Our field robotics group needs a four-wheeled planetary prospecting rover for its own trials on Earth. It must drive by itself into dark, rocky craters, take a deep core of the soil and analyse it on board for trapped gases. Hired drill rigs can't reach these sites, and light test rovers can't push a drill. We build one, run it ourselves and repair it in our own workshop, so every drive must come out with hand tools.

The rover travels on a small trailer. It works in dust and rain, often beside people. It carries instruments that we already own: a 3D scanner, a small line scanner and a gas analyser. The choice of processes and suppliers is open.

| Need | Target or limit |
|---|---|
| Quantity | 1 a year |
| Mass, ready to drive with drill and instruments | 280 kg |
| Trailer bed | 2.3 m long, 1.85 m wide |
| Core | 30 mm across, from 1 m deep |
| Force on the bit | 250 N |
| Ground clearance available | 550 mm |
| Slopes | climb 20°; hold the body level across 15° |
| Rock under one wheel | 300 mm, all wheels on the ground |
| Speed | 5 cm/s |
| Torque to free a stuck wheel | 915 N m for a moment |
| Supply | 28 V; 6 h at 200 W |
| 3D scanner | 350 × 175 × 315 mm, 12 kg; M8 lugs on two faces 290 mm apart |
| Gas analyser | 480 × 220 × 270 mm, 9 kg |
| Emergency stop | ISO 13850, also by radio; brakes hold without power |
| Drives and controls | IP65 |
| Hardware cost, without our instruments | EUR 150,000 |

# The design

**What the numbers ask**

My estimate of the finished mass is 319 kg, above the limit, so I size for it: 3130 N, or 782 N a wheel. The load cases are:

- A 20° slope: 3130 × sin 20° × 0.318 m = 340 N m. That is 85 N m a wheel, or 170 if only two grip.
- A wheel in the air: its partner carries half the weight, 1565 N. In the driving stance it stands 0.6 m from the pivot, which gives 940 N m.
- A stuck wheel: 915 N m.

**1. Lower the body to drill**

Drilling while standing at 550 mm of clearance would need a string over half a metre longer, on legs that sway. Instead the rover sits on its belly. The auger runs through the middle of the pivot axis, so its push loads both sides alike.

The tub is plastic, so a 4 mm aluminium skid covers its flat. Eight posts pass the weight to the chassis and to a keel under the instruments.

**2. One actuator spreads each pair of legs**

An actuator for each leg would mean four units of 7 kg. I use two. Both arms of a side turn on one axle, and two link pairs 240 mm long meet at a pin in a slotted upright post, which always halves the angle between the arms. The actuator pushes that pin.

With 690 mm arms and 200 mm of stroke, the arms go from 5.8° above level to 55.6° below. At the top the belly clears the ground by 690 × sin 55.6° + 317.5 − 250 = 637 mm. At the bottom the wheels hang 2 mm clear.

The high stance sets the thrust, since the lever there is only 83 mm:

- Weight: 223 kg without the wheels, 1094 N a side × 0.39 / 0.083 = 5.1 kN.
- Braked wheels dragging with 490 N each: 2 × 490 × 0.887 / 0.083 = 10.5 kN.

The unit gives 16 kN, a thin margin. Each side moves alone, so the body can be levelled across a slope.

**3. No springs: a bar shares the rocks**

At 5 cm/s there is little shock for springs to soften, and they would let the body sway. A geared differential between the pivots would cross the auger's line. So a bar swings on an upright pivot 295 mm ahead, and a rod ties each end to a post. When one side frame pitches up, the other pitches down, and the body takes the mean.

Carbon would save weight, but the cost aim favours a stock aluminium tube of 90 × 30 × 3 mm. The bar holds only the body's pitch. At 18° one way and 22° the other, a lever on each axle meets a yoke on the chassis, and the cross pin that holds the post on the axle bears 2 × 940 / 0.04 = 47 kN of its 84 kN. With the legs flat, 1565 × 0.69 = 1080 N m would make that 54 kN.

The 40 mm steel axle runs in two taper roller bearings. Just outboard of the stop lever it still has its 22 mm bore. There the weight gives 1565 × 0.264 = 413 N m. A 490 N side force acts 0.64 m below the pivot and 0.61 m along, so √((413 + 314)² + 299²) = 786 N m bends it with 138 MPa. The stop's 940 N m adds 82 MPa of shear, together about 200 MPa, before the notch effect of the pin holes on either side; fatigue there is still to be worked out.

**4. A wheel drive that fits inside the rim**

At 5 cm/s the rover can steer by skidding, which saves four steering joints. A single 160:1 stage would ask 915 / (160 × 0.75) = 7.6 N m of a motor that peaks at 3.5. A 5:1 planetary stage before an 80:1 strain wave gear brings this to 3.05 N m. The gear bears 206 N m rated and 980 for a moment. A 1 N m spring brake on the motor holds 400 N m at the wheel.

One crossed roller bearing carries the wheel, whose middle lies 93 mm outboard of it. Weight and a 490 N side force give 146 + 156 = 302 N m, or 1565 + 490 + 2 × 302 / 0.124 = 6.9 kN at the rollers, against a rating of 50.9 kN.

The weak joint is hub cap to gear. Eight M6 screws at 14.2 kN on a 25 mm radius grip with only 426 N m at a friction of 0.15. A diamond-coated shim at 0.4 gives 1136. Four hardened dowels take over if it slips.

A bought skid-loader tyre costs far less than a special wheel. The outer bead seat is a bolted ring, so the stiff tyre goes on by hand.

**5. Getting the core out**

A carriage on a profile rail feeds the auger 1000 mm down and 180 mm up. The upward travel lets an arm swing the crusher under the bit. Gas pushes a piston down the barrel, and a winch wire holds it back to the crusher's pace. The crushed soil is blown to a reactor, whose gas goes to the analyser.

**6. Where the scanners look from**

Two 50 mm square masts stand 240 mm apart. Their outer faces are then 290 mm apart, flush with the scanner's lugs, so flat 6 mm plates join them.

**7. Power, leads and stopping**

Two 28 V, 26 Ah batteries feed the bus, and a converter makes 48 V for the wheels. Each wheel's amplifier sits in its arm. Conduits 25 mm across arch from chassis to arm, and an energy chain follows the drill.

Two buttons and a radio stop act on a two-channel relay. It drops two contactors, and it also cuts the wheel drives' torque and brake supply directly, since motors rolling downhill can feed their own rail.

**How each family is made**

For one rover, casting or moulding tools would never pay back.

- Chassis and instrument deck: 6061 plate, laser-cut and TIG welded, with masts of 6063 tube; tabs and slots locate the chassis walls. Pivot seats are faced and bored after welding, because heat moves them.
- Arms, rocker posts, stop levers and yokes: milled 7075. Sliding and knocking faces are hard anodised.
- Drive housings and hubs: turned, with related seats cut in one chucking.
- Wheels: rolled barrel and two milled discs, welded, then bored.
- Shells: 3 mm ABS above and polycarbonate below, thermoformed over simple raised tools. Laid-up composite would be lighter but costs far more labour.
- Bought: motors, gears, bearings, actuators, rail, auger, tyres, electronics.

**Order of assembly and service**

1. Weld the chassis, cut the pivot and drill seats, then weld in the masts.
2. Fit transfer arm and drill; tighten the auger guide with the carriage run down.
3. Fit the avionics tray and instrument deck.
4. Fit pivots, stop yokes, levers, arms and posts. Drives and amplifiers are already in the arms.
5. Add actuators and links, then the bar; set its rods until the body is level.
6. Fit the scanners, wheels and belly tub. Set the lids on their magnets.

For service the lids lift off their dowels and slide away without tools. A wheel comes off with five screws. Its drive takes eight more, once the arm's cover is off and the leads are unplugged.

**Check against the brief**

| Target | Verdict |
|---|---|
| 280 kg | Missed: 319 kg estimated. We see no cheap way to take off 39 kg, which is more than the bar and shells weigh together: can the group accept this weight, or should we cost special, lighter wheels besides carbon and composite parts? |
| Trailer | Met: 2015 × 1652 mm on 2300 × 1850 |
| 1 m core | Missed: 985 mm, since the bit starts 15 mm above the skid's face. The auger must grow by 15 mm, and its upward travel as much to clear the crusher, which lengthens column, rail, feed screw and energy chain. Loose soil may lock in the barrel and need short runs; to be tested |
| 250 N on the bit | Met: feed rated 500 N, rover weighs 3130 N |
| 550 mm clearance | Reach met: 637 mm under the belly. Rising there on braked, dragging wheels takes 15.6 of the actuator's 16 kN at a friction of 490 / 782 = 0.63, and too much above 0.65. The controller must roll the wheels inward instead; to be tested |
| Climb 20° | Torque met on four wheels: 85 N m each against 206, the rest for rolling resistance. Two wheels alone have 36 N m each to spare, which soft soil may exceed; grip and tipping to be tested |
| Level across 15° | Met: needs 386 mm between the sides, 639 available |
| 300 mm rock | Met: 11° of rocker swing at the shortest wheelbase, 18° available |
| 5 cm/s | Met: 11°/s gives 6.1 |
| 915 N m | To be tested: motor just reaches it, joint relies on the shim |
| 6 h at 200 W | Met on rating: 1456 Wh / 200 W = 7.3 h; batteries aged below 1200 Wh must be replaced |
| Scanner, analyser | Met: mast faces and lugs are both 290 mm apart; the deck takes the analyser's full 480 × 220 × 270 mm |
| Drives out with hand tools | Missed for the two spread actuators: the pin that they push is bonded into its slider and needs heat. It must go in greased instead, held by its head and nut, and be drawn only with the rover on its belly or, if a dead actuator keeps it up, with the body propped and the wheels on the ground; wear in the slider is to be tested. The other drives are screwed on |
| Emergency stop, IP65 | Brakes met: 400 N m a wheel against 85 on 20°. The stop circuit's performance level must be calculated. String potentiometers, crusher, winch and reactor gate have no IP rating yet; IP65 must be specified for them. The stop circuit and the seals of our own wheel drives are to be tested |
| EUR 150,000 | Not costed, so all parts must be priced before release; served by the stock tube, formed shells, bought tyres and the absence of casting tools |

Other weak spots are tight gaps: the carriage passes the spoil hood by 2 mm, and the rear conduits pass the actuators by an estimated 7 mm. Both are to be checked on the first build, as is the twist of the hollow arms under load.

The model that follows still has the shorter drill and the bonded pin. Its release waits for the drill's new lengths, for the pin without its compound, for the open points above and for the group's answer on the weight.

design.py (build123d, millimetres) builds the pieces and their assembly, and ends with product, the parts list, where each made piece names the folder of its shop programs. Its other words: bodies: what moves as one, the first standing still; joins: how the copies of a body hold; joints: a tree, each at 0 in the pose drawn; stops: copies that meet at the end of a range; loops: pins that close a linkage; couples: gears, screws, belts and cables; rolls: how it runs on the floor; cables: drawn only; order: each copy with the way it comes from, and how far; show: about six seconds of the product at work; along: threaded on before the wire is fixed; digs: goes into the ground; carries: the load of its use; yearly: how many are made in a year; spec: the ratings, loads, sizes and flows of such a product; drives: what moves each axis; tools: tool points with their payload. Part 1 of 6:

FILE: design.py
"""Scarab: a four-wheeled lunar prospecting rover with a core drill.

Sizes count from the middle of the pivot axis: x to the rover's left, y to its rear, z up along the masts."""

import functools
import itertools
import math
from bisect import bisect
from collections import defaultdict

from build123d import *


# ---- Stance ----
TRACK = 1440
ARM = 690  # pivot to axle
FRAME_X = 505  # middle plane of a side frame
DROOP = {1: 28, -1: 4}  # how far the left and the right arms point below level
DROOP_RANGE = (-5.8, 55.6)  # the actuator's stroke: from the belly on the ground to a wheelbase under 800

# ---- Threads and fits ----
PITCH = {3: 0.5, 4: 0.7, 5: 0.8, 6: 1, 8: 1.25, 10: 1.5, 12: 1.75, 16: 2, 25: 1.5, 38: 1.5, 40: 1.5}
CORE = {3: 2.5, 4: 3.3, 5: 4.2, 6: 5, 8: 6.8, 10: 8.5, 12: 10.2, 16: 14, 25: 23.5}
CLEAR = {3: 3.4, 4: 4.5, 5: 5.5, 6: 6.6, 8: 9, 10: 11, 12: 13}
HEAD = {3: 5.5, 4: 7, 5: 8.5, 6: 10, 8: 13, 10: 16, 12: 18}
KEY = {3: 2.5, 4: 3, 5: 4, 6: 5, 8: 6, 10: 8, 12: 10}
BUTTON = {4: (7.6, 2.2, 2.5)}  # head, its height, key
SUNK = {6: (13.44, 4)}  # ISO 10642: head, key
NUTS = {8: (13, 6.8, 9.2), 10: (16, 8.4, 11.4), 12: (18, 10.8, 14.4)}  # across flats, hexagon, over all
JAM_T = 6
WASHERS = {"Washer M5": (5.3, 10, 1), "Washer M6": (6.4, 12, 1.6), "Washer M12": (13, 24, 2.5),
           "Thick washer M5": (5.3, 15, 2), "Large washer M6": (6.4, 18, 1.6), "Large washer M8": (8.4, 24, 2)}
SHOULDERS = {6: (5, 9.5, 3.86, 2.4, 10, 4.5, 3, 2.4), 16: (12, 18, 9.57, 4, 24, 10, 8, 6.6)}  # ISO 7379: thread, neck, head and socket, each with its length
SHOULDER_RELIEF = 2
EYE_BOLTS = {12: (20.5, 30, 10, 54, 30), 16: (27, 35, 12, 63, 35)}  # DIN 580: thread, collar, its height, ring outside and inside
GLANDS, GLAND_PITCH = {12: (15, 16.8, 12, 22, 6.6), 16: (19, 21.3, 15.2, 25, 9)}, 1.5  # across flats, cap, neck, height, bore
SLIP = 0.03  # off the radius of a pilot or a running pin
REGISTER = 0.01  # off the radius of a pilot that centres a gear (H6/g5)
PRESS, BUSH_FIT, BEARING_FIT = 0.015, 0.025, 0.005  # onto the radius of what is pressed in, of a wrapped bush, and at a ball bearing's ring (k5, M7)
WELD_GAP = 0.2  # round a piece that is welded or bonded into a cut hole
TAB_PLAY, TAB_SHORT = 0.2, 2  # a slot is so much wider than its tab, which ends so far below the face, for a plug weld
CORD, CORD_SEAT = 1.5, (1.15, 2.1)  # O-rings; depth and width of their seats
LEAD_IN = 0.5
EDGE_BREAK, CUT_BREAK = 0.3, 0.4  # on the open edges of milled pieces and of sawn or laser-cut ones; the programs cut it, and it is not drawn

SHELL_WALL = 3
SHELL_GAP = 64  # the upper shells stop this far before and behind the pivots
SKIRT = 60  # the skins run on this far past the seam, and are trimmed there
# Arches of the inner skin: (y of the feet, y and z of the crown, half width, fullness, depth of the scoop)
FRONT_SHELL = [(-10, -10, 190, 441, 4.2, 0), (-80, -80, 174, 441, 4.2, 0), (-150, -150, 166, 441, 4.3, 0), (-220, -220, 162, 441, 4.4, 0),
               (-290, -290, 161, 441, 4.4, 0), (-345, -350, 161, 441, 4.4, 0), (-380, -396, 164, 441, 4.4, 0), (-402, -417, 196, 441, 4.3, 0),
               (-418, -436, 244, 441, 4.1, 0), (-434, -484, 266, 441, 4.0, 0), (-448, -560, 250, 440, 3.8, 0), (-460, -640, 214, 440, 3.4, 0),
               (-472, -715, 166, 440, 2.9, 0), (-484, -780, 104, 440, 2.5, 0), (-496, -816, 38, 439, 2.25, 0), (-510, -828, -12, 439, 2.15, 0),
               (-526, -832, -55, 438, 2.1, 0)]
REAR_SHELL = [(10, 10, 215, 441, 3.2, 49), (70, 70, 296, 441, 3.0, 130), (130, 130, 366, 441, 2.8, 198), (200, 200, 400, 441, 2.7, 226),
              (260, 260, 394, 441, 2.7, 200), (305, 310, 378, 441, 2.7, 110), (340, 360, 360, 441, 2.7, 22), (375, 420, 336, 441, 2.7, 0),
              (405, 510, 302, 441, 2.7, 0), (430, 600, 264, 441, 2.6, 0), (450, 690, 214, 440, 2.5, 0), (468, 760, 150, 440, 2.35, 0),
              (484, 802, 84, 440, 2.25, 0), (496, 820, 30, 439, 2.2, 0), (510, 828, -15, 439, 2.15, 0), (526, 832, -55, 438, 2.1, 0)]
SCOOP = (140, 235)  # half widths of the floor and the mouth of the rear shell's scoop
DECK_OPENING = (620, 350, 40)  # width, reach ahead of the pivots, corner radius
BELLY = -246
# Waterlines of the underbody's inner skin: (z, half width, nose, tail)
UNDERBODY = [(20, 440, 832, 828), (-15, 438, 818, 823), (-50, 434, 782, 813), (-85, 428, 716, 796), (-120, 420, 624, 768), (-155, 408, 524, 730),
             (-185, 394, 440, 682), (-210, 376, 376, 628), (-228, 354, 328, 575), (-239, 328, 290, 525), (BELLY + SHELL_WALL, 296, 256, 480)]
PLAN_END, PLAN_FULL = 0.79, 2.26  # length of the round ends in half widths, and their fullness
AXLE_NOTCH = (124, 64)  # width, depth below the pivots
DOUBLER_T = 4  # a skid under the whole flat of the belly
BELLY_POST_D, BELLY_SPIGOT = 30, 14
RING_POSTS = [(0, -220), *((x, y) for x in (-215, 215) for y in (-110, 140))]  # under the lower ring
KEEL_Y, KEEL_T, KEEL_STRUT, KEEL_POSTS, KEEL_FEET = 412, 12, 14, 190, (95, 325)  # a truss under the instruments takes three more
SKIRT_FOAM, CHUTE_FOAM = (240, 25), (39, 70, 10)  # outside, free height; bore, outside, height
SEAM_HALF, SEAM_LONG, SEAM_WIDTH, SEAM_T = 443, 829, 30, 5  # the flat rim of each shell
MAGNET_D = 15
MAGNETS = [(-427, 110), (427, 110), (-427, 470), (427, 470), (0, 813)]
# Two stays at the nose and two at the tail carry the rim, and their dowels locate the lids
STAY_X, STAY_SPAN, STAY_W, STAY_T = 100, (718, 801), 16, 10
DOWEL, STANDOFF = (6, 20), (10, 10, 1.5, 12)  # diameter, length; across flats, stud, its undercut, depth of the thread

# ---- Chassis ----
RING = (540, 460, 110)  # width, length, corner radius
WELL = (440, -140, 180, 50)  # width, front and rear edge, corner radius
ROOF, ROOF_T = 135, 12  # top of the upper ring
SOLE, SOLE_T = -215, 10  # top of the lower ring
WALL_X, WALL_T, WALL_HALF = 256, 10, 120
BACK_Y, BACK_HALF = 199, 160
WING_Y, WING_T, WING_FOOT = 46, 8, 330
WING_END, END_T, END_HALF, END_LOW = 425, 15, 62, -66
WING_BLEND = 70
SOLE_WINDOWS = [((-180, 62), (104, 110)), ((180, 62), (104, 110)), ((175, -48), (114, 70)), ((0, -184), (150, 52))]  # middle and size
SIDE_TABS, BACK_TABS, TAB = (0,), (-100, 100), 50  # middles and width of the tabs that locate the walls in the rings
WING_TABS = {"sole": (274, 294), "roof": (355, 390), "end": (70, 100)}  # from, to
SPOT_FACE = (118, 1)  # on each wing end, cut after welding
STRUT = 20  # width of the bars of a truss
MAST, MAST_WALL, MAST_X = 50, 3, 120
POST_Y, MAST_Y = -180, -245
KINKS = (200, 336)  # heights of the two mitres
MAST_TOP, MAST_CAP_T = 1132, 8
POST_PORT = 80  # height of the antenna leads' glands
MAST_PAD, CRUSH_TUBE = (44, 76, 10), 14  # what screws bear on in a mast
GLAND_THREAD, CONDUIT_D, FITTING = 25, 25, (32, 36, 19)  # the fitting's body, height and bore
ELBOW = (45, 18, 10)  # angle, radius and start of the bend: on a rear arm the fitting leans inboard, past the actuator and its wire
ROOF_GLANDS = {-1: (238, -85), 1: (238, -20)}  # for the front and the rear arm
CONDUIT_CROWNS = {-1: ((385, -140, 440), (1, -0.4, 0)), 1: ((360, 30, 480), (1, 0.5, 0))}  # top of each arch on the high side, and its heading
CONDUIT_LIFT = {1: 0, -1: 55}
CONDUIT_FALLS = {-1: ((-35, 230, 38), (0.3, -1, -0.05)), 1: ((-28, 175, -46), (0.25, -1, 0))}  # a point above the arm's fitting, and the slope there
ROOF_EYE_X = 345
# Glands that take the leads of masts and drill through the upper ring: (thread, x, y)
ROOF_CORDS = {"scanner1": (16, 180, -166), "scanner2": (16, 186, -196), "scanner3": (16, 210, -166),
              "spin": (12, -58, -158), "stop": (12, -186, -180), "line": (12, -70, -208)}
# On the wings, between the shells; name: (size, screw, places)
WING_UNITS = {"Key switch": ((40, 44, 40), 4, [(288, 0, 0)]), "Tether inlet": ((44, 50, 44), 4, [(-288, 0, 0)])}
EARTH_STUD, EARTH_LUG = (-240, 25), (9.5, 0.8, 11.3, 4)  # ring, its thickness, reach, barrel
LUG_X, LUG_T, LUG_Y, LUG_BOLTS = 333, 10, 88, (85, -105)  # where the instrument frame hangs

# ---- Arms: X from the pivot to the axle, Y up, Z outward ----
ARM_BACK, ARM_FACE, ARM_FLOOR, COVER_T = -30, 27, -25, 3
ARM_ROOT, ARM_WAIST, ARM_BELLY, ARM_HOLLOW, ARM_SHANK = (50, 30), (215, 38), (385, 80), (430, 69), (500, 64)  # points of the edge
ARM_WALL, ARM_SINK = 11, (14, 9)
ARM_POCKET = (135, 612)
COVER_SPAN = (124, 655)
GASKET_T, GASKET_SEATED = 1, 0.8
COVER_SCREWS = (150, 245, 315, 385, 460, 530, 600)
CUTTER_R, ROOT_R = 11, 1  # inside corners, and the two outside ones at the root
KNUCKLE_R, KNUCKLE, KNUCKLE_PAD = 38, (10.1, 47.9), 115
CRANK, CRANK_ANGLE, CRANK_R, CRANK_FACES = 78, 43, 18, (-21.8, 30.8)  # the lug that carries the links
HORN, HORN_R, HORN_T, HORN_HOLE = (592, 200), 20, 24, (612, 116, 36)  # the actuator's anchor on a rear arm
GLAND_PAD = (215, 46, 46)  # place, height, length
AMP_PAD = -16
CHANNEL = 23  # cable way to the drive

# ---- Spread linkage ----
AXLE_D, PIN_D = 40, 16
LINK, LINK_T, LINK_EYE, LINK_WAIST, LINK_BOLT = 240, 8, 16, 22, 10.2
LINK_FACES = (-23, 32)  # inner faces of a rear pair; a front pair is mirrored
POST_T, POST_HALF, POST_TOP = 16, 24, 324
POST_SLOT = (192, 309)
POST_WINDOW, POST_WINDOWS = (50, 20), (82, 142)  # length, width; their middles
SLIDER = 26
TIE_POINT, TIE_LUG_R = (66, 190), 18  # ahead of and above the pivot
ACTUATOR_SHUT, ACTUATOR_STROKE, ACTUATOR_THRUST = 570, 200, 16000
ACTUATOR_CASE = (45, 235, 42, 48)  # start, end, radius, drop of the motor below the tube
ACTUATOR_TUBE, ACTUATOR_ROD = (52, 455), (44, 490)  # diameter, length
ROD_FORK, BASE_FORK = (17, 42.8, 70), (26.4, 50, 28)  # slot, width, depth
FORK_R, PISTON_T = 20, 10
POT = (36, 30, 44, -54)  # string potentiometer: length, height, width, middle below the tube
POT_OUTLET = 7  # its wire leaves the drum beside the middle
WIRE_POST = (30, 76)  # the wire's post on the rod's fork: length, distance from the pin

# ---- Rocker pivot, along x; its inside is ----
PIVOT_FLANGE, PIVOT_BODY, PIVOT_BOLTS = (116, 13), (80, 292), (98, 6)  # (diameter, thickness), (diameter, inner end), (circle, count)
TAPER = (40, 68, 19)  # 32008
TAPER_X = (325, 408)
LOCK_NUT = (58, 9)  # KM8
COLLAR_D, PIVOT_SEAL_T = 50, 8
AXLE_CAP = (56, 8)
AXLE_BORE = (22, 150)  # saves weight, from the inner end
FLANGE_SINK = (14, 8.5)  # the stop lever passes over the flange's screws
# The end stop: a lever on the axle between the cheeks of a yoke on the wing. With a wheel in the air it bears 940 N m, 11 kN on a cheek
LEVER, LEVER_T, LEVER_PLAY = (40, 100, 12), 16, 0.5  # radius of the hub, reach, radius of the tip
YOKE, YOKE_BACK, YOKE_T = (62, 77, 122), 12, 28  # heights of its foot, of the cheeks' feet and of its top; the cranks' bolts pass under the cheeks
YOKE_X, YOKE_BOLT, YOKE_PIN, YOKE_DOWEL = 30, 106, 76, (8, 24)
CROSS_PIN, CROSS_PIN_BORE = (10, 75), 5

BAR_Y, BAR_Z, BAR_HALF = -295, 200, 440
BAR_W, BAR_H, BAR_WALL = 90, 30, 3
BAR_PLUG, BAR_SCREWS = 64, (34, 44)  # how far a fitting reaches in; pitch of its four screws along and across
TIE_X, BALL_SPACER = 485, (17, 4)
BALL = (12, 16, 22.2)  # bore, width, diameter; rod end M12
ROD_END = (32, 12, 54, 33)  # eye, its width, reach, thread
TIE_ROD_D, TIE_INSET = 20, 33
BAR_BEARING, BAR_SEATS = (20, 42, 12), (146, 173)  # 6004
BAR_FOOT, BAR_FOOT_BOLTS = (108, 10), (92, 4)
BAR_SWING = 7.5  # each way, until both rockers stand on their stops

# ---- Wheel drive: z outward from the arm's face; its inside is ----
NECK_D, NECK_END, NECK_PILOT, NECK_BORE = 125, 53, (94, 4), 88
DRIVE_BOLTS = (107, 8)
STATOR, ROTOR_BORE, STATOR_SEAT = (70, 51, 18), 40, 82  # outside, bore, stack
STATOR_SLOTS, ROTOR_POLES, WINDING_H = 18, 20, 5
BULKHEAD = (93, 110)
MOTOR_BEARING = (12, 28, 8)  # 6001
WAVE_WASHER = (23, 27.6, 0.3, 1.4)  # bore, outside, sheet, fitted height; 3.4 when free
BELL, BELL_BOLTS = (38, 50), (79, 4)
BRAKE, BRAKE_DISC, BRAKE_BOLTS, TAIL_D = (56, 29), (40, 5), (48, 3), 8
ENCODER, ENCODER_BOLTS, ENCODER_EAR = (26, 16), (33, 2), 4
GEARBOX, GEARBOX_BOLTS, GEARBOX_PILOT, GEARBOX_IN, GEARBOX_OUT = (60, 62), (50, 4), (24, 4), 11, 14
HEAD_ROOM = 10  # for the heads of the gearbox's screws
LEAD_HOLE = (7, 31.5)  # diameter, off the axis
FLAT = 1  # depth of the flats that drive brake and gearbox
SEAL = (110, 130, 12)
ROLLER, ROLLER_CIRCLE, ROLLER_Z = (100, 150, 20), 124, 85  # crossed roller bearing
ROLLER_SHIM = (100, 120, 0.5)  # picked to nip the inner ring by 0.02 to 0.05 as the carrier seats
CARRIER_BOLTS, CARRIER_FLOOR = (82, 10), 120  # their friction carries 1230 N m
SPLINE, SPLINE_BOLTS, SPLINE_Z = (135, 101.6, 17), (120, 12), 197  # strain wave gear 40: outside, teeth, width
CUP_DEPTH, CUP_BOSS, CUP_BOLTS, WAVE_HUB = 28.6, (64, 32, 8.5), (50, 8), (31.4, 7.4)
PLANET_RATIO, WAVE_RATIO = 5, 80
WAVE_KEY, CLAMP_T = 5, 10
SHIM_T = 0.2  # a friction shim, which passes the torque from cup to cap without slip as it turns round
CUP_DOWEL, CUP_PINS, CUP_PIN_PROUD = (6, 20), (CUP_BOLTS[0], 4), 8  # between the cup's screws; they clock the cup, and take the torque if the shim slips
CUP_PIN_BORE = 5.98  # the stock undersize reamer for a press fit in aluminium
CUP_PIN_HOLE = 6.2  # in the cup, with room for all four dowels: the cap's pilot alone centres it
HUB_D, HUB_BORE, HUB_WAIST, HUB_END = 176, 143, (153, 115, 222), 249
RETAINER, RETAINER_BOLTS, RETAINER_GAP = (55, 80), (163, 6), 0.15  # the gap lets it clamp the bearing's split ring
CAP_T, CAP_PILOT, CAP_BOSS, CAP_BOLTS = 12, 5, (110, 72, 14), (160, 5)
CAP_RECESS = (76, 132, 10)  # saves weight on the inner face: inside, outside, depth

# ---- Wheel ----
TYRE_D, LUGS = 635, 22
# Sections of the tyre: foot, middle and top of a side as (radius, half width); radius of the crown; of the shoulder
CARCASS = ((192, 89), (238, 103), (284, 92), 302, 22)
LINER = ((175.7, 74), (236, 93), (275, 83), 291, 16)
HEEL = [(182, 89), (176.6, 84)]  # the beads are 0.7 under their seats
TREAD = ((252, 105), (275, 104), (299, 99), TYRE_D / 2, 18)
LUG_ROOT = [(252, 97), (278, 84), (293, 42)]
SCUFF_RIB, RIM_GUARD = [(243, 101), (250, 106), (268, 106), (273, 95)], [(197, 90), (199, 98), (205, 99), (213, 96)]  # round each sidewall
LUG = [(-9, 60), (18, 56), (60, 16), (112, 10), (112, -44), (50, -38), (20, 2), (8, 26), (-9, 34)]  # (across, along)
BEAD_D, BEAD_SPAN = 354.8, 178  # rim 14 x 7 J
SEAT, SEAT_HEEL, SEAT_LEAD = (20, 5), 4, 1  # width and taper of a bead seat; its corner and its lead-ins
FLANGE = (17.5, 8, 7)  # height, thickness, radius
BARREL_D, BARREL_T, BARREL_SPIGOT = 332, 3, 4  # the beads pass over it freely, and it leaves the outer disc a ledge of 5 for a weld of 3
INNER_DISC_T, DISC_PLAY = 6, 0.5  # the outer disc centres the wheel, the inner one clears the hub
OUTER_DISC_D, OUTER_DISC_T, DISH = 342, 16, 8
SPOKES, SPOKE_W, WINDOW = 5, 48, (100, 145)
BEAD_RING_BORE, BEAD_RING_PLAY, BEAD_BOLTS = 298, 0.1, (312, 10)  # at the tyre's 3.5 bar each screw bears 3.2 kN; at 1.5 bar the beads grip with over 2000 N m
RIM_CORD, RIM_CORD_SEAT = 3, (2.3, 3.6)  # seals the bead ring
CORD_SLOPE, DISC_LEAD, RING_LEAD = 20, 1.2, 2.5  # its lead-ins by ISO 3601-2, their edges rounded: angle, length on the outer disc and in the bead ring
VALVE_HOLE = 11.5  # for a TR412

COLUMN, COLUMN_Y, COLUMN_TOP, COLUMN_WALL, RAIL_LAND = (80, 50), -138, 1082, 4, (34, 8)
T_SLOT = (20, 8.4, 4, 20, 12)  # off the middle, mouth, lip, width, depth
FEED, LIFT = 1000, 180  # down into the ground, and up to let the crusher in
RAIL, RAIL_LENGTH, RAIL_PITCH, RAIL_SCREWS, RAIL_SINK = (20, 17.5), 1256, 60, 21, 8.5
BLOCK, BLOCK_BOLTS, BLOCK_THREAD, BLOCK_Z = (44, 77.5, 30), (32, 36), 6, 840
RAIL_STOP, RAIL_STOP_BOLTS = (40, 15, 12), 24
SLEDGE_W, SLEDGE_LOW, SLEDGE_T, SLEDGE_BOLTS, SLEDGE_SINK = 70, 800, 12, 48, (10, 5.4)
SHELF_Z, SHELF_T = 875, 20
SPIN_MOTOR, SPIN_PILOT, SPIN_BOLTS = (80, 170), 50, (65, 4)
SPINDLE_D, SPINDLE_NOSE, GAS_WAY = 30, (24, 2, 30), 6  # thread, pitch, length
AUGER, FLIGHT, AUGER_SPAN = (38, 33), (49, 40, 3), (-235, 865)  # tube, bore; flight, lead, thickness
FLIGHT_TURNS = 26
# The bit screws onto the barrel; its heights count from the tip
BIT, BIT_FACE, BIT_RELIEF = (30, 50, 42, 46), 3, 0.3  # core, hole, neck, length; room under the crown; off the radius of its bore
BIT_TEETH, BIT_TOOTH = 6, [(0, 0), (7, 2.5), (10, 9), (3, 9)]  # the edge, the bevel behind it, and the top of the blade
BIT_RIBS = (3, 29, 0.35)  # count, start and turns of the ribs that pass the cuttings on to the flight
CATCHER, CATCHER_GAP, CATCHER_SEAT, CATCHER_TAPER = (29.7, 32.1, 16), 3, (31.8, 6, 30), 5  # free bore, small end, length; the seat's small end and its span
CATCHER_PINS, CATCHER_TRAVEL, CATCHER_SLOT = (3, 4, 24, 25), 8, 6  # count, diameter, reach, height
EJECTOR, EJECTOR_TOP, PISTON_STOP_T = (25, 28), 830, 3  # length of the piston, diameter of its nose
WINCH, WINCH_STUD, WINCH_CAN, WINCH_WIRE = (60, 44), (16, 10), (32, 58, -12), 1.5  # diameter, height; thread, length; diameter, reach, off the axis
GUIDE, GUIDE_BOLTS, GUIDE_FLOAT = (60, 86, 6, 42), (76, 4), 1.5  # body, flange, its thickness, length: more than one lead
GUIDE_WINDOW, BRUSH, BRISTLE_T = 24, (60, 66, 4), 1.5  # four ways out for the spoil; bore, outside and height of the brush's back
HOOD_D, HOOD_T, HOOD_Y, HOOD_TOP, HOOD_ROOF_T, HOOD_PORT = 220, 3, 66, -139, 6, -170  # a heap of 35 degrees up to the guide's windows holds 2.1 l, and a hole gives 1.6 l
HOOD_TAB, HOOD_TABS = 20, (0, 90, 180)  # width and angles of the tabs that clock it in the lower ring and in its roof
SWING, SWING_DRIVE, SWING_PILOT, SWING_BOLTS = 90, (60, 45), 40, (50, 4)
SWING_HUB, SWING_HUB_BOLTS, SWING_ARM_T, SWING_GAP = 34, (24, 4), 6, 0.5  # the guide backs the arm while a core is pushed out
CRUSHER, FUNNEL = (106, 72, 52), (17, 58, 36, 14)  # off its middle, mouth, throat, height
RELEASE_T, RELEASE_RISE, RELEASE_POSTS = 4, 30, [(-29, -29), (29, -29), (29, 29)]  # a fork over the funnel, which lifts the core catcher
RELEASE_SLOT, RELEASE_TINE = [(0, 0, 22), (-7, 38, 26)], (-32, 20, 6)  # circles (x, y, radius); the slot flares along the arm's swing
SCREW_AT, SCREW_D, SCREW_LEAD, SCREW_END, JOURNAL, SCREW_FLOAT = (68, -72), 16, 4, 12, 10, 2
NUT, NUT_BOLTS = (28, 54, 14, 35), (42, 4)  # body, flange, its thickness, length
NUT_SCREW, NUT_FLOAT = (6, 16), 1.25  # the nut floats so far on four shoulder screws; the motor's pilot and the column's dowels keep it within 0.9
COLUMN_DOWEL, COLUMN_PIN, DOWEL_PROUD = (5, 16), (35, 7), 8  # off the middle and off the front
FEED_BRACKET_T = 8
FEED_MOTOR, FEED_BOLTS, FEED_CAN = (52, 56, 50), (30, 38), (32, 70, -10)  # diameter, length, off the screw
FEED_PILOT = (20, 25, 3)  # bore, outside, length
BRACE, BRACE_HOLES = (50, 6), 32
CHAIN_X, CHAIN_R, CHAIN_RUN, CHAIN_Z = -66, 38, 600, (515, 925)  # energy chain: its plane, bend and straight length; its fixed and moving end
CHAIN_END, CHAIN_BASE, CHAIN_BOLTS, CHAIN_ANGLE = (25, 20, 40), 4, 24, (40, 4)

# ---- Mast sensors ----
SCANNER, SCANNER_AT, SCANNER_TILT = (350, 175, 315), (0, -412, 510), 14
SCANNER_WINDOWS = [(-2, 105, 192, 47), (-44, -56, 172, 31)]  # middle and size
SCANNER_BEZEL, SCANNER_LID = (7, 2), 10  # width and height of the main window's frame; depth of the lid's seam
SCANNER_CAPS, SCANNER_CAP = [(-52, -72), (-22, -68), (-62, -128), (22, -130)], (13, 9)  # capped sockets beside the plugs
SCANNER_HATCH = (-12, 13, 212, 88)
SCANNER_PORTS, SCANNER_PORT_D = [(-76, -122), (-48, -122), (-20, -122)], 16
SCANNER_PLATE = (110, -112, 84, 44)
PANE_T, PLUG_LENGTH = 3, 40
SCANNER_PLUGS = [(20, -40), (20, -85), (-25, -105)]
SPARE_LOOP = (232, -290, 322, 27)  # middle and radius of the turn that takes up the last plug's spare lead
SCANNER_LUGS = [(104, -50), (104, 120)]
CRADLE_T, CRADLE_BOLTS = 6, (430, 630)
LINE_SCANNER, LINE_SCANNER_AT, LINE_SCANNER_TILT = (108, 84, 12), (0, -302, 890), 32  # diameter, height, top above its trunnions
LINE_DISPLAY, LINE_DISPLAY_AT, LINE_BASE = (26, 18, 3), (-51, -24), 10  # its floor's y and its z; height of the base's seam
EAR_ANGLE, EAR_BOLTS = (89, 50, 4, 70), (24, 44)
MAST_GLAND = (12, 1060)  # thread, height
MAST_SCREW, MAST_HOLE = 1108, (20, 990)  # height; diameter and height of the hole in the right mast's inner side
DISC_ANTENNA, WHIP = (186, 60), (16, 176, 570)
WHIP_FERRULE = (23, 40, 88)  # diameter, from, to
# Two stop buttons, both facing away from the drill: one on the right cradle, and one that looks out of the tail
STOP_BOX, STOP_Z, TAIL_STOP, TAIL_PORT = (68, 68, 54), 530, (742, 42), 50
STOP_ANGLE = (40, 60, 4, 220)  # legs, wall, length

# ---- Front bay and instrument bay ----
TRAY_Z, TRAY_T, BEAM_T = -45, 6, 10
TRAY = [(340, -235), (340, -560), (200, -735)]
TRAY_BOLTS, BEAM_TIP = (-248, -450, -550), -700
SOCKET, SOCKET_PITCH = (14, 5), 22
EAR, EAR_T = 10, 4  # screws stand this far from a unit's ends
# name: (size, screw, places on the tray)
BAY = {"Battery": ((190, 110, 170), 6, [(-103, -635, 0), (103, -635, 0)]),
       "Battery diode": ((48, 40, 24), 4, [(-238, -615, 0), (238, -615, 0)]),
       "Contactor": ((56, 56, 60), 5, [(225, -500, 0), (300, -500, 0)]),
       "Safety relay": ((72, 90, 40), 4, [(-225, -500, 0)]),
       "Radio stop": ((56, 80, 40), 4, [(-303, -497, 0)]),
       "Computer": ((104, 130, 96), 4, [(-143, -347, 0)]),
       "Motion controller": ((110, 110, 44), 4, [(143, -347, 0)]),
       "Inertial unit": ((74, 60, 70), 4, [(0, -352, 0)]),
       "Boost converter": ((66, 170, 48), 4, [(0, -268, 90)]),
       "Amplifier": ((64, 97, 33), 4, [(-303, -330, 180), (303, -330, 180), (-233, -330, 180), (233, -330, 180)])}
UNDER_TRAY = {"Charger": ((90, 130, 52), 4, [(-295, -330, 0), (-203, -330, 0)])}
BOARD, BOARD_Y, BOARD_HOLES, BOARD_RISE = (170, 120, 1.6), -490, (158, 110), 10
BUS_VOLTS = 28
BOARD_ROWS = {1: ("left minus", "drive", "boost", "left spread", "feed", "payload", "spin"),
              -1: ("right minus", "logic", "safety", "controller", "computer", "analyser", "right spread")}
HEADER_X, HEADER_PITCH = 70, 14
FUSE_X, FUSE_PEG = 45, 2.4  # each row begins with two terminals; its other sockets have a fuse holder inboard
BOX, BOX_WALL, BOX_LID_T, BOX_BOLTS, BOX_GLANDS = (210, 140, 82), 4, 6, (196, 126), (44, 66)  # the board's box; its glands stand low and high in turn
FLOW_SENSOR, FLOW_AT, FLOW_WINDOW = (70, 70, 90), (-160, -60), (52, 64)  # in the lower ring and in the belly
DECK_Z, DECK_T, FRAME_T = -135, 6, 8
DECK = [(LUG_X + LUG_T + FRAME_T, 245), (LUG_X + LUG_T + FRAME_T, 555), (250, 662), (120, 728)]
INSTRUMENTS = {"Analyser": ((480, 220, 270), 6, [(0, 545, 0)]), "Reactor": ((150, 120, 250), 6, [(0, 330, 0)]),
               "Gas tank": ((130, 130, 230), 6, [(-215, 335, 0)]), "Valve box": ((170, 120, 200), 6, [(215, 330, 0)]),
               "Gas bottle": ((80, 80, 250), 6, [(290, 488, 0)])}
REACTOR_INLET, REACTOR_GATE = 205, (56, 24, 12)  # diameter and length of the dump gate under it, and the depth of its thread
CHUTE, CHUTE_PLAY = (40, 36), 3  # outside and bore
# One socket or port for each lead and hose, in rows on a unit's top, or at its two ends; each has 40 or more in front of it
TOP_SOCKETS = {"Battery": ["plus minus charge key"], "Battery diode": ["in out"], "Contactor": ["in out", "coil"],
               "Safety relay": ["first supply second", "radio button tail", "right_front status left_front", "right_rear brakes left_rear"], "Radio stop": ["relay"],
               "Computer": ["supply controller inertial flow", "scanner1 scanner2 scanner3 line", "right left payload"],
               "Motion controller": ["supply safety computer", "right wheels left"], "Inertial unit": ["computer"],
               "Boost converter": ["left_front left_rear", "supply bus brakes", "right_front right_rear"], "Ground-speed sensor": ["computer"],
               "Analyser": ["gas supply link"], "Reactor": ["gas heater gate"], "Gas tank": ["in out"], "Gas bottle": ["out"],
               "Valve box": ["ejector winch blow crusher swing supply", "reactor heater gate computer", "tank link bottle"],
               "Crusher": ["lead - - -", "sample - - -", "gas - - -"]}
END_SOCKETS = {"Amplifier": ["feedback motor brake", "in supply out"], "Charger": ["battery", "mains"], "Key switch": ["right left", ""],
               "Tether inlet": ["right left", "earth"], "Stop box": ["", "relay"]}

# ---- Worked out ----
TOP = (Align.CENTER, Align.CENTER, Align.MAX)
BASE = (Align.CENTER, Align.CENTER, Align.MIN)
FLIP = Rot(180, 0, 0)
TO_X = {1: Rot(0, 90, 0), -1: Rot(0, -90, 0)}
TO_Y = {1: Rot(-90, 0, 0), -1: Rot(90, 0, 0)}
CEILING = ROOF - ROOF_T
BEAM_X = MAST_X + MAST / 2 + BEAM_T / 2
MAST_SLANT = math.degrees(math.atan2(POST_Y - MAST_Y, KINKS[1] - KINKS[0]))
KNEE = math.hypot(POST_Y - MAST_Y, KINKS[1] - KINKS[0])
CRANK_AT = (CRANK * math.cos(math.radians(CRANK_ANGLE)), CRANK * math.sin(math.radians(CRANK_ANGLE)))
STACK_HALF = KNUCKLE[1] + 2.1  # both knuckles and their bushes' flanges
AXLE_END = FRAME_X + STACK_HALF
PIVOT_SEAT = WING_END - SPOT_FACE[1]
PIVOT_FACE = PIVOT_SEAT + PIVOT_FLANGE[1]
WHEEL_Z = TRACK / 2 - FRAME_X - ARM_FACE
BEAD_IN, BEAD_OUT = WHEEL_Z - BEAD_SPAN / 2, WHEEL_Z + BEAD_SPAN / 2
FLANGE_D = BEAD_D + 2 * FLANGE[0]
CAP_FACE = HUB_END + CAP_T
BARREL_SPAN = (BEAD_IN - FLANGE[1] + INNER_DISC_T, CAP_FACE + BARREL_SPIGOT)
CUP_Z = SPLINE_Z + SPLINE[2] + CUP_DEPTH
TIE_FOOT = Vector(TIE_X, -TIE_POINT[0], TIE_POINT[1])
PLUG_W, PLUG_H = BAR_W - 2 * BAR_WALL - 0.6, BAR_H - 2 * BAR_WALL - 0.3
PLUG_X, PLUG_TOP = BAR_HALF - BAR_PLUG / 2, BAR_Z + BAR_H - BAR_WALL
TIE_HEAD = Vector(TIE_X, BAR_Y, PLUG_TOP - PLUG_H - BALL_SPACER[1] - BALL[1] / 2)
TIE_LENGTH = (TIE_HEAD - TIE_FOOT).length
LEVER_X = FRAME_X - STACK_HALF - LEVER_PLAY - LEVER_T
CROSS_PINS = (LEVER_X + LEVER_T / 2, FRAME_X)
RAIL_Y = COLUMN_Y + COLUMN[1]
SLEDGE_Y = RAIL_Y + BLOCK[2]
RAIL_MIDDLE = BLOCK_Z + (LIFT - FEED) / 2
RAIL_HOLES = [RAIL_MIDDLE + RAIL_PITCH * (k - (RAIL_SCREWS - 1) / 2) for k in range(RAIL_SCREWS)]
RAIL_STOPS = [RAIL_MIDDLE + way * (FEED + LIFT + BLOCK[1] + RAIL_STOP[1]) / 2 for way in (1, -1)]
BARREL_FOOT = CATCHER_SEAT[2] + PISTON_STOP_T  # above the bit's tip
EJECTOR_STROKE = EJECTOR_TOP - EJECTOR[0] - AUGER_SPAN[0] - BARREL_FOOT
HOOD_SPAN = (SOLE, HOOD_TOP - HOOD_ROOF_T)
SWING_AT, SWING_ARM, SWING_Z = (HOOD_Y, HOOD_Y), math.hypot(HOOD_Y, HOOD_Y), HOOD_TOP + GUIDE[2] + SWING_GAP
SWING_PLACE = Pos(*SWING_AT, SWING_Z) * Rot(0, 0, 225 - SWING)  # parked behind the auger
CRUSHER_PLACE = Pos(SWING_ARM - FUNNEL[0], 0, SWING_ARM_T)  # on its arm
RELEASE_SEATS = [Pos(FUNNEL[0] + x, y, CRUSHER[2]) for x, y in RELEASE_POSTS]
RELEASE_TOP = SWING_Z + SWING_ARM_T + CRUSHER[2] + RELEASE_RISE + RELEASE_T
UNLOAD = RELEASE_TOP - AUGER_SPAN[0] - CATCHER_PINS[3] + CATCHER_PINS[1] / 2  # height of the sledge at which the fork has lifted the catcher
CHAIN_Y = (SLEDGE_Y + SLEDGE_T - 2 * CHAIN_R, SLEDGE_Y + SLEDGE_T)  # the faces that its ends are screwed to
BOARD_SOCKETS = {name: (side * HEADER_X, HEADER_PITCH * (k - len(row) // 2)) for side, row in BOARD_ROWS.items() for k, name in enumerate(row)}
BELLY_BOLTS = RING_POSTS + [(k * KEEL_POSTS, KEEL_Y) for k in (-1, 0, 1)]
CHUTE_AT, CHUTE_TOP = INSTRUMENTS["Reactor"][2][0][:2], DECK_Z - REACTOR_GATE[1] + REACTOR_GATE[2]
# For the auger and its spoil, for the ground-speed sensor and for the spent samples
BELLY_OPENINGS = [((0, HOOD_Y), HOOD_D - 2 * HOOD_T), (FLOW_AT, FLOW_WINDOW[1]), (CHUTE_AT, CHUTE[0] + 2 * CHUTE_PLAY)]
TAIL_PORT_Z = TAIL_STOP[1] - (SEAM_T + 1) / 2  # the lid is lifted off its dowels before it slides back
SCANNER_PLACE = Pos(*SCANNER_AT) * Rot(SCANNER_TILT, 0, 0)
CRADLE_HOLES = [tuple((SCANNER_PLACE * Pos(0, y, z)).position)[1:] for y, z in SCANNER_LUGS]


# ==== Sketches and tools that several pieces share ====

def corners(points):
    """A closed line of (r, z) points; a third number chamfers that corner."""
    line = []
    for before, here, after in zip(points[-1:] + points[:-1], points, points[1:] + points[:1]):
        spot = Vector(here[:2])
        line += [spot + (Vector(other[:2]) - spot).normalized() * here[2] for other in (before, after)] if len(here) > 2 else [spot]
    return [(p.X, p.Y) for p in line]


def half_section(points):
    with BuildSketch(Plane.XZ) as sketch:
        with BuildLine():
            Polyline(corners(points), close=True)
        make_face()
    return sketch.sketch


def outline(points, radius=0):
    with BuildSketch() as sketch:
        with BuildLine():
            Polyline(points, close=True)
        make_face()
        if radius:
            fillet(sketch.vertices(), radius)
    face = sketch.face()
    return face if face.normal_at().Z > 0 else -face


def mirrored(points):
    return [*points, *((-x, y) for x, y in reversed(points))]


def openings(panels, strut=STRUT, radius=7):
    """The windows of a truss whose bars run along the panels' edges."""
    with BuildSketch() as sketch:
        for panel in panels:
            add(offset(outline(panel), -strut / 2, kind=Kind.INTERSECTION, mode=Mode.PRIVATE))
        fillet(sketch.vertices(), radius)
    return sketch.sketch


def band(*circles):
    """A taut band round circles (x, y, radius), given counter-clockwise."""
    with BuildSketch() as sketch:
        touch = []
        for (x0, y0, r0), (x1, y1, r1) in zip(circles, circles[1:] + circles[:1]):
            turn = math.atan2(y1 - y0, x1 - x0) - math.acos((r0 - r1) / math.hypot(x1 - x0, y1 - y0))
            touch += [(x + r * math.cos(turn), y + r * math.sin(turn)) for x, y, r in ((x0, y0, r0), (x1, y1, r1))]
            with Locations((x0, y0)):
                Circle(r0)
        add(outline(touch))
    return sketch.sketch


def blended(*shapes, radius=CUTTER_R):
    """The shapes as one outline, with the inside corners that a cutter of that radius leaves."""
    with BuildSketch() as sketch:
        for shape in shapes:
            add(shape)
    return Face(sketch.face().outer_wire().offset_2d(radius).offset_2d(-radius))


@functools.cache
def tapped(d, depth):
    """A blind tapped hole, from the origin down: thread, run-out and drill point."""
    floor = depth + 3 * PITCH[d]
    with BuildPart() as hole:
        revolve(half_section([(0, 0), (d / 2, 0), (d / 2, -depth), (CORE[d] / 2, -depth), (CORE[d] / 2, -floor), (0, -floor - 0.3 * CORE[d])]), Axis.Z)
    return hole.part


def drilled(d, depth):
    """A blind hole with the drill's point, from the origin down."""
    return turned_part([(0, 0), (d / 2, 0), (d / 2, -depth), (0, -depth - 0.3 * d)])


def circle_of(bolts, z, start=0, turned=Location()):
    """Places on a bolt circle (diameter, count)."""
    return [Rot(0, 0, start + 360 * k / bolts[1]) * Pos(bolts[0] / 2, 0, z) * turned for k in range(bolts[1])]


def grid_of(pitch, z=0, turned=Location()):
    return [Pos(u * pitch[0] / 2, v * pitch[1] / 2, z) * turned for u in (-1, 1) for v in (-1, 1)]


def ear_places(size, z=0):
    """The two screws of a cased unit."""
    return [Pos(0, end * (size[1] / 2 + EAR), z) for end in (-1, 1)]


def turned_part(profile):
    with BuildPart() as part:
        revolve(half_section(profile), Axis.Z)
    return part.part


def sleeve(bore, outside, low, high, edge=0):
    corner = (edge,) if edge else ()
    return [(bore / 2, low, *corner), (outside / 2, low, *corner), (outside / 2, high, *corner), (bore / 2, high, *corner)]


# ==== Shells ====

def spaced(points, count):
    """Points at even steps along a line of many."""
    run = [0, *itertools.accumulate((b - a).length for a, b in zip(points, points[1:]))]
    spots = [(bisect(run, s := run[-1] * k / count) - 1, s) for k in range(1, count)]
    return [points[0], *(points[i] + (points[i + 1] - points[i]) * ((s - run[i]) / (run[i + 1] - run[i])) for i, s in spots), points[-1]]


def arch(foot, y, z, half, full, scoop):
    """One section of an upper shell, from foot to foot; its sides lean in by 2 degrees or more, the draft."""
    points = []
    for k in range(801):
        turn = k * math.pi / 800
        rise = abs(math.sin(turn)) ** (2 / full)
        x = (half - 0.035 * rise * (z + SKIRT)) * math.copysign(abs(math.cos(turn)) ** (2 / full), math.cos(turn))
        inside = min(max((SCOOP[1] - abs(x)) / (SCOOP[1] - SCOOP[0]), 0), 1)
        points.append(Vector(x, foot, -SKIRT) + Vector(0, y - foot, z + SKIRT) * (rise - scoop / (z + SKIRT) * inside * inside * (3 - 2 * inside)))
    return spaced(points, 48)


def faired(cage):
    """A smooth line of points in a cage of few: each span is halved and each corner eased, twice."""
    for _ in range(2):
        cage = [cage[0], *(p for a, b, c in zip(cage, cage[1:], cage[2:]) for p in ((a + b) / 2, (a + b * 6 + c) / 8)), (cage[-2] + cage[-1]) / 2, cage[-1]]
    return cage


def lofted(lines, span):
    """A skin through lines of points, in bands of span steps each."""
    steps = list(range(span + 1))
    return Shell.make_loft([Wire([Edge.make_spline(line[k:k + span + 1], parameters=steps) for k in range(0, len(line) - 1, span)]) for line in lines])


@functools.cache
def upper_skins(end):
    """The inner and the outer skin of the front (-1) or rear (1) shell, lofted through its arches."""
    lines = [faired(line) for line in zip(*(arch(*row) for row in (REAR_SHELL if end > 0 else FRONT_SHELL)))]
    face = lofted(lines, len(lines[0]) - 1).face()
    steps = [0.01 + 0.98 * k / 64 for k in range(65)]
    return [lofted([[face.position_at(u, v) + face.normal_at(u, v) * wall for v in steps] for u in steps], 8)
            for wall in (0, math.copysign(SHELL_WALL, face.normal_at().Z))]


def under(skin, end, start=SHELL_GAP, low=SEAM_T):
    """The room under a skin, from the height low and from start before or behind the pivots."""
    block = Solid.make_box(1000, 1000, 500, Plane((-500, start if end > 0 else -start - 1000, low)))
    return min(block.split(skin, Keep.ALL), key=lambda half: half.bounding_box(optimal=False).size.Z)


def upper_shell(end):
    inner, outer = upper_skins(end)
    with BuildPart() as shell:
        add(under(outer, end))
        extrude(Pos(0, 0, SEAM_T) * Rot(0, 0, 90 - 90 * end) * seam_plan(), SHELL_WALL, dir=(0, 0, 1))  # the trimmed lip
        add(under(inner, end, SHELL_GAP - 10, -10), mode=Mode.SUBTRACT)
    return shell.part


def make_front_shell():
    with BuildPart() as shell:
        add(upper_shell(-1))
        with BuildSketch():  # for the masts, the bar's post and the conduits
            RectangleRounded(DECK_OPENING[0], 2 * DECK_OPENING[1], DECK_OPENING[2])
        extrude(amount=300, mode=Mode.SUBTRACT)
    return shell.part


def make_rear_shell():
    with BuildPart() as shell:
        add(upper_shell(1))
        with Locations(Pos(0, SEAM_LONG, TAIL_PORT_Z) * TO_Y[1]):  # for the stop button
            Cylinder(TAIL_PORT / 2, 100, mode=Mode.SUBTRACT)
    return shell.part


def round_end(half, long):
    """Points of the body's plan from one side round an end to the other."""
    end = PLAN_END * half
    quarter = [Vector(half * abs(math.cos(turn := k * math.pi / 400)) ** (2 / PLAN_FULL), long - end + end * math.sin(turn) ** (2 / PLAN_FULL)) for k in range(201)]
    quarter = spaced(quarter, 8)
    return quarter + [Vector(-p.X, p.Y) for p in quarter[-2::-1]]


def waterline(z, half, nose, tail):
    bow, stern = [-p for p in round_end(half, nose)], round_end(half, tail)
    points = [p for a, b in ((stern, bow), (bow, stern)) for p in a + [a[-1] + (b[0] - a[-1]) * k / 8 for k in range(1, 8)]]
    return Wire([Edge.make_spline([p + Vector(0, 0, z) for p in points], periodic=True, parameters=list(range(len(points) + 1)))])


@functools.cache
def underbody_room():
    return Solid.make_loft([waterline(*row) for row in UNDERBODY])


def make_underbody():
    with BuildPart() as tub:
        add(Solid.thicken(Shell(underbody_room().faces().sort_by(Axis.Z)[:-1]), SHELL_WALL))
        split(bisect_by=Plane.XY.offset(-SEAM_T), keep=Keep.BOTTOM)
        with Locations((0, 0, -AXLE_NOTCH[1])):
            Box(1000, AXLE_NOTCH[0], 100, align=BASE, mode=Mode.SUBTRACT)
        with BuildSketch(Plane.XY.offset(BELLY)):
            for at, d in BELLY_OPENINGS + [(at, BELLY_SPIGOT + 0.5) for at in BELLY_BOLTS]:
                with Locations(at):
                    Circle(d / 2)
        extrude(amount=2 * SHELL_WALL, both=True, mode=Mode.SUBTRACT)
    return tub.part


def seam_plan(inset=0, start=SHELL_GAP):
    """One half of the body, seen from above, at the seam between the shells."""
    half, end = SEAM_HALF - inset, round_end(SEAM_HALF - inset, SEAM_LONG - inset)
    with BuildSketch() as plan:
        with BuildLine():
            Spline(end, tangents=[(0, 1), (0, -1)], tangent_scalars=[1, 1])
            Polyline(end[-1], (-half, start), (half, start), end[0])
        make_face()
    return plan.sketch


def make_seam_flange():
    with BuildPart() as flange:
        with BuildSketch():
            add(seam_plan())
            add(seam_plan(SEAM_WIDTH, 0), mode=Mode.SUBTRACT)
            with Locations(*MAGNETS):
                Circle(MAGNET_D / 2 + 0.1, mode=Mode.SUBTRACT)
            with Locations((-STAY_X, STAY_SPAN[1]), (STAY_X, STAY_SPAN[1])):
                Circle(DOWEL[0] / 2 + 0.5, mode=Mode.SUBTRACT)
        extrude(amount=SEAM_T)
    return flange.part


def make_belly_doubler():
    """A skid under the tub's whole flat. The rover kneels on it, and eight posts take that load past the plastic to the lower ring and the keel"""
    with BuildPart() as doubler:
        with BuildSketch():
            make_face(waterline(0, *UNDERBODY[-1][1:]).edges())
            for at, d in BELLY_OPENINGS:
                with Locations(at):
                    Circle(d / 2, mode=Mode.SUBTRACT)
        extrude(amount=DOUBLER_T)
        with Locations(*[Pos(*at) * FLIP for at in BELLY_BOLTS]):
            CounterSinkHole(CLEAR[6] / 2, SUNK[6][0] / 2, counter_sink_angle=90)
    return doubler.part


def make_rim_stay():
    with BuildPart() as stay:
        with BuildSketch():
            add(band(*[(0, y, STAY_W / 2) for y in STAY_SPAN]))
        extrude(amount=STAY_T)
        for y, d in zip(STAY_SPAN, (CLEAR[6], DOWEL[0])):
            with Locations((0, y)):
                Hole(d / 2)
    return stay.part


BELLY_POST_H = SOLE - SOLE_T - BELLY - SHELL_WALL

BELLY_POST = [(CLEAR[6] / 2, -SHELL_WALL), (BELLY_SPIGOT / 2, -SHELL_WALL, LEAD_IN), (BELLY_SPIGOT / 2, 0), (BELLY_POST_D / 2, 0, LEAD_IN),
              (BELLY_POST_D / 2, BELLY_POST_H, LEAD_IN), (CLEAR[6] / 2, BELLY_POST_H)]


def make_belly_post():
    return turned_part(BELLY_POST)


def make_hood_skirt():  # closes the gap between the lower ring and the tub round the spoil
    return make_ring(HOOD_D - 2 * HOOD_T, *SKIRT_FOAM)


def make_chute_collar():
    return make_ring(*CHUTE_FOAM)


# ==== Chassis: a weldment of cut plates and square tube ====

def ring_plan(reach):
    with BuildSketch() as plan:
        RectangleRounded(*RING)
        Rectangle(2 * reach, 2 * (WING_Y + WING_T))
    return blended(plan.sketch, radius=min(WING_BLEND - 10, reach - RING[0] / 2 - 5))


def tab_slots(middles, *size):
    with BuildSketch() as slots:
        with Locations(*middles):
            Rectangle(*(length + TAB_PLAY for length in size))
    return slots.sketch


def back_slots():
    return tab_slots([(x, BACK_Y + WALL_T / 2) for x in BACK_TABS], TAB, WALL_T)


def wing_slots(ring):
    start, end = WING_TABS[ring]
    return tab_slots([tuple(at.position) for at in grid_of((start + end, 2 * WING_Y + WING_T))], end - start, WING_T)


def hood_slots():
    """Take the spoil hood's tabs."""
    with BuildSketch() as slots:
        with Locations(*[Rot(0, 0, turn) * Pos(HOOD_D / 2 - HOOD_T, 0) for turn in HOOD_TABS]):
            Rectangle(2 * HOOD_T + TAB_PLAY, HOOD_TAB + TAB_PLAY)
        Circle(HOOD_D / 2 - HOOD_T - TAB_PLAY, mode=Mode.SUBTRACT)
    return slots.sketch


def make_upper_ring():
    with BuildPart() as ring:
        with BuildSketch():
            add(blended(ring_plan(WING_END), band((0, BAR_Y, BAR_FOOT[0] / 2 + 2), (0, POST_Y - 20, 58)), radius=25))
            with Locations((0, (WELL[1] + WELL[2]) / 2)):
                RectangleRounded(WELL[0], WELL[2] - WELL[1], WELL[3], mode=Mode.SUBTRACT)
            with Locations((-MAST_X, POST_Y), (MAST_X, POST_Y)):
                Rectangle(MAST + 2 * WELD_GAP, MAST + 2 * WELD_GAP, mode=Mode.SUBTRACT)
            add([back_slots(), wing_slots("roof")], mode=Mode.SUBTRACT)
        extrude(amount=ROOF_T)
        with Locations(*[(side * x, y) for side in (-1, 1) for x, y in ROOF_GLANDS.values()]):
            Hole(GLAND_THREAD / 2)
        with Locations((-ROOF_EYE_X, 0), (ROOF_EYE_X, 0)):
            Hole(12 / 2)
        with Locations(*[Pos(0, BAR_Y) * bolt for bolt in circle_of(BAR_FOOT_BOLTS, 0, 45)]):
            Hole(6 / 2)
        with Locations(*[(side * T_SLOT[0], COLUMN_Y - BRACE_HOLES) for side in (-1, 1)]):
            Hole(8 / 2)
        for d, x, y in ROOF_CORDS.values():
            with Locations((x, y)):
                Hole(d / 2)
        with Locations(*[place * ear for name, (size, *_) in WING_UNITS.items() for place in unit_places(name, 0) for ear in ear_places(size)]):
            Hole(4 / 2)
        with Locations(EARTH_STUD):
            Hole(5 / 2)
    return ring.part


COLUMN_FEET = [(side * T_SLOT[0], COLUMN_Y + 21) for side in (-1, 1)]
COLUMN_PINS = [(side * COLUMN_PIN[0], COLUMN_Y + COLUMN_PIN[1]) for side in (-1, 1)]
FLOW_BOLTS = [(FLOW_AT[0], FLOW_AT[1] + end * (FLOW_SENSOR[1] / 2 + EAR)) for end in (-1, 1)]


def make_lower_ring():
    with BuildPart() as ring:
        with BuildSketch():
            add(ring_plan(WING_FOOT))
            for at, size in SOLE_WINDOWS:
                with Locations(at):
                    RectangleRounded(*size, 20, mode=Mode.SUBTRACT)
            for at, d in (((0, HOOD_Y), HOOD_D - 2 * HOOD_T), (FLOW_AT, FLOW_WINDOW[0])):
                with Locations(at):
                    Circle(d / 2, mode=Mode.SUBTRACT)
            walls = [(side * (WALL_X + WALL_T / 2), y) for side in (-1, 1) for y in SIDE_TABS]
            add([tab_slots(walls, WALL_T, TAB), back_slots(), wing_slots("sole"), Pos(0, HOOD_Y) * hood_slots()], mode=Mode.SUBTRACT)
        extrude(amount=SOLE_T)
        with Locations(*RING_POSTS):
            Hole(6 / 2)
        with Locations(*COLUMN_PINS):
            Hole(COLUMN_DOWEL[0] / 2)
        with Locations(SCREW_AT):
            Hole(FEED_PILOT[1] / 2)
        with Locations(*COLUMN_FEET):
            Hole(CLEAR[8] / 2)
        with Locations(*FLOW_BOLTS):
            Hole(4 / 2)
        with Locations(*[Pos(*SCREW_AT) * bolt for bolt in grid_of(FEED_BOLTS)]):
            Hole(CLEAR[5] / 2)
    return ring.part


def truss_wall(half, tabs, roof_tab):
    """A wall between the rings, with a V of bars in its upper half and an upside-down one in its lower half."""
    high, edge = CEILING - SOLE, STRUT / 2
    x, low, middle, top = half - edge, edge, high / 2, high - edge
    panels = [p for a, b in ((low, middle), (top, middle)) for p in ([(-x, a), (x, a), (0, b)], [(-x, a), (0, b), (-x, b)], [(x, a), (x, b), (0, b)])]
    with BuildPart() as wall:
        with BuildSketch():
            Rectangle(2 * half, high, align=(Align.CENTER, Align.MIN))
            for low, top in ((TAB_SHORT - SOLE_T, 0), (0, high + roof_tab)):
                with Locations(*[(at, low) for at in tabs]):
                    Rectangle(TAB, top - low, align=(Align.CENTER, Align.MIN))
            add(openings(panels), mode=Mode.SUBTRACT)
        extrude(amount=WALL_T)
    return wall.part


def make_side_wall():
    return truss_wall(WALL_HALF, SIDE_TABS, 0)


def make_back_wall():
    return truss_wall(BACK_HALF, BACK_TABS, ROOF_T - TAB_SHORT)


def make_wing_plate():
    root, tip = WALL_X + WALL_T, WING_END - END_T
    top, low, bar = CEILING - 8, END_LOW + 4, LUG_X - 14
    with BuildPart() as plate:
        with BuildSketch():
            add(outline([(root, SOLE), (WING_FOOT, SOLE), (tip, END_LOW), (tip, CEILING), (root, CEILING)]))
            for (x0, x1), (z0, z1) in ((WING_TABS["sole"], (SOLE - SOLE_T + TAB_SHORT, SOLE)), (WING_TABS["roof"], (CEILING, ROOF - TAB_SHORT)),
                                       ((tip, WING_END - TAB_SHORT), WING_TABS["end"])):
                add(outline([(x0, z0), (x1, z0), (x1, z1), (x0, z1)]))
            add(openings([[(root + 6, top), (root + 6, low), (LUG_X, top)], [(LUG_X + LUG_T, top), (LUG_X + LUG_T, low), (tip - 6, top)],
                          [(root + 6, low), (root + 6, SOLE + 8), (bar + 10, SOLE + 8), (LUG_X, low)]], radius=6), mode=Mode.SUBTRACT)
        extrude(amount=WING_T)
    return plate.part


YOKE_BOLTS, YOKE_PINS = ([(side * YOKE_X, z) for side in (-1, 1)] for z in (YOKE_BOLT, YOKE_PIN))


def make_wing_end():
    """Both ends are faced and bored in line, and drilled for the stop yokes, after welding."""
    low, high = WING_TABS["end"]
    with BuildPart() as plate:
        with BuildSketch():
            add(outline(mirrored([(END_HALF - 22, END_LOW), (END_HALF, END_LOW + 22), (END_HALF, CEILING)])))
            add(tab_slots([(end * END_HALF, (low + high) / 2) for end in (-1, 1)], 2 * (END_HALF - WING_Y), high - low), mode=Mode.SUBTRACT)  # notches for the wings' tabs
        extrude(amount=END_T)
        with Locations((0, 0, END_T)):
            CounterBoreHole(PIVOT_BODY[0] / 2, SPOT_FACE[0] / 2, SPOT_FACE[1])
        with Locations(*circle_of(PIVOT_BOLTS, 0), *YOKE_BOLTS):
            Hole(8 / 2)
        with Locations(*YOKE_PINS):
            Hole(YOKE_DOWEL[0] / 2)
    return plate.part


def make_frame_lug():
    with BuildPart() as lug:
        with BuildSketch():
            back = WING_Y + WING_T
            add(outline([(back, LUG_BOLTS[1] - 30), (LUG_Y + 18, LUG_BOLTS[1] - 15), (LUG_Y + 18, LUG_BOLTS[0] + 15), (back, LUG_BOLTS[0] + 30)]))
            with Locations(*[(LUG_Y, z) for z in LUG_BOLTS]):
                Circle(CLEAR[10] / 2, mode=Mode.SUBTRACT)
        extrude(amount=LUG_T)
    return lug.part


def make_tray_beam():
    top, root, tip = TRAY_Z - TRAY_T, POST_Y + MAST / 2, BEAM_TIP
    with BuildPart() as beam:
        with BuildSketch():
            add(outline([(root, top), (tip, top), (tip, top - 22), (root - MAST, SOLE + 20), (root, SOLE + 20)]))
            add(openings([[(-215, top - 16), (-350, top - 16), (-215, -180)], [(-350, top - 16), (-350, -150), (-215, -180)], [(-350, top - 16), (-590, top - 16), (-350, -150)]]), mode=Mode.SUBTRACT)
        extrude(amount=BEAM_T)
        with Locations(*[Pos(y, top, BEAM_T / 2) * TO_Y[1] for y in TRAY_BOLTS]):
            add(tapped(5, 12), mode=Mode.SUBTRACT)
    return beam.part


def mast_tube(low, high, low_mitre=0, high_mitre=0):
    """Square tube along z; a mitre lifts the cut toward +y."""
    with BuildPart() as tube:
        with BuildSketch(Plane.XY.offset(low - MAST)):
            Rectangle(MAST, MAST)
            Rectangle(MAST - 2 * MAST_WALL, MAST - 2 * MAST_WALL, mode=Mode.SUBTRACT)
        extrude(amount=high - low + 2 * MAST)
        split(bisect_by=Plane(Pos(0, 0, low) * Rot(low_mitre, 0, 0)), keep=Keep.TOP)
        split(bisect_by=Plane(Pos(0, 0, high) * Rot(high_mitre, 0, 0)), keep=Keep.BOTTOM)
    return tube.part


def make_mast_post():
    with BuildPart() as post:
        add(mast_tube(SOLE, KINKS[0], 0, MAST_SLANT / 2))
        with Locations(Pos(0, -MAST / 2, POST_PORT) * TO_Y[-1]):
            Hole(MAST_GLAND[0] / 2, MAST_WALL + 1)
    return post.part


def make_mast_knee():
    return mast_tube(0, KNEE, -MAST_SLANT / 2, -MAST_SLANT / 2)


def make_left_mast():
    with BuildPart() as mast:
        add(mast_tube(KINKS[1], MAST_TOP, MAST_SLANT / 2))
        with Locations(*[Pos(0, 0, z) * TO_X[1] for z in CRADLE_BOLTS]):
            Hole(CRUSH_TUBE / 2 + 0.1)
        with Locations(Pos(0, -MAST / 2, MAST_SCREW) * TO_Y[-1]):
            Hole(4 / 2, MAST_WALL + 1)
    return mast.part


def make_right_mast():
    with BuildPart() as mast:
        add(make_left_mast())
        with Locations(Pos(0, -MAST / 2, MAST_GLAND[1]) * TO_Y[-1]):
            Hole(MAST_GLAND[0] / 2, MAST_WALL + 1)
        with Locations(Pos(MAST / 2, 0, MAST_HOLE[1]) * TO_X[1]):
            Hole(MAST_HOLE[0] / 2, MAST_WALL + 1)
    return mast.part


def make_crush_tube():
    return turned_part(sleeve(CLEAR[8] + 1, CRUSH_TUBE, -MAST / 2, MAST / 2))


def make_mast_pad():
    """Tapped for a scanner ear."""
    with BuildPart() as pad:
        with BuildSketch():
            RectangleRounded(*MAST_PAD[:2], 4)
        extrude(amount=MAST_PAD[2])
        with Locations(*grid_of(EAR_BOLTS)):
            Hole(5 / 2)
    return pad.part


def make_mast_cap():
    with BuildPart() as cap:
        with BuildSketch():
            RectangleRounded(MAST, MAST, 2)
        extrude(amount=MAST_CAP_T)
        Hole(16 / 2)  # the antennas' M16 stud
    return cap.part


def make_scanner_cradle():
    (y0, z0), (y1, z1) = CRADLE_HOLES
    with BuildPart() as plate:
        with BuildSketch():
            add(band((MAST_Y, CRADLE_BOLTS[0], 22), (MAST_Y, CRADLE_BOLTS[1], 22), (y1, z1, 15), (y0, z0, 15)))
            add(openings([[(MAST_Y - 14, CRADLE_BOLTS[1] - 6), (y1 + 6, z1 - 10), (y0 + 4, z0 + 14), (MAST_Y - 14, z0 + 14)]]), mode=Mode.SUBTRACT)
            with Locations(*CRADLE_HOLES, *[(MAST_Y, z) for z in CRADLE_BOLTS]):
                Circle(CLEAR[8] / 2, mode=Mode.SUBTRACT)
        extrude(amount=CRADLE_T)
        with Locations(*[Pos(MAST_Y, STOP_Z) * ear for ear in ear_places(STOP_BOX)]):
            Hole(5 / 2)
    return plate.part
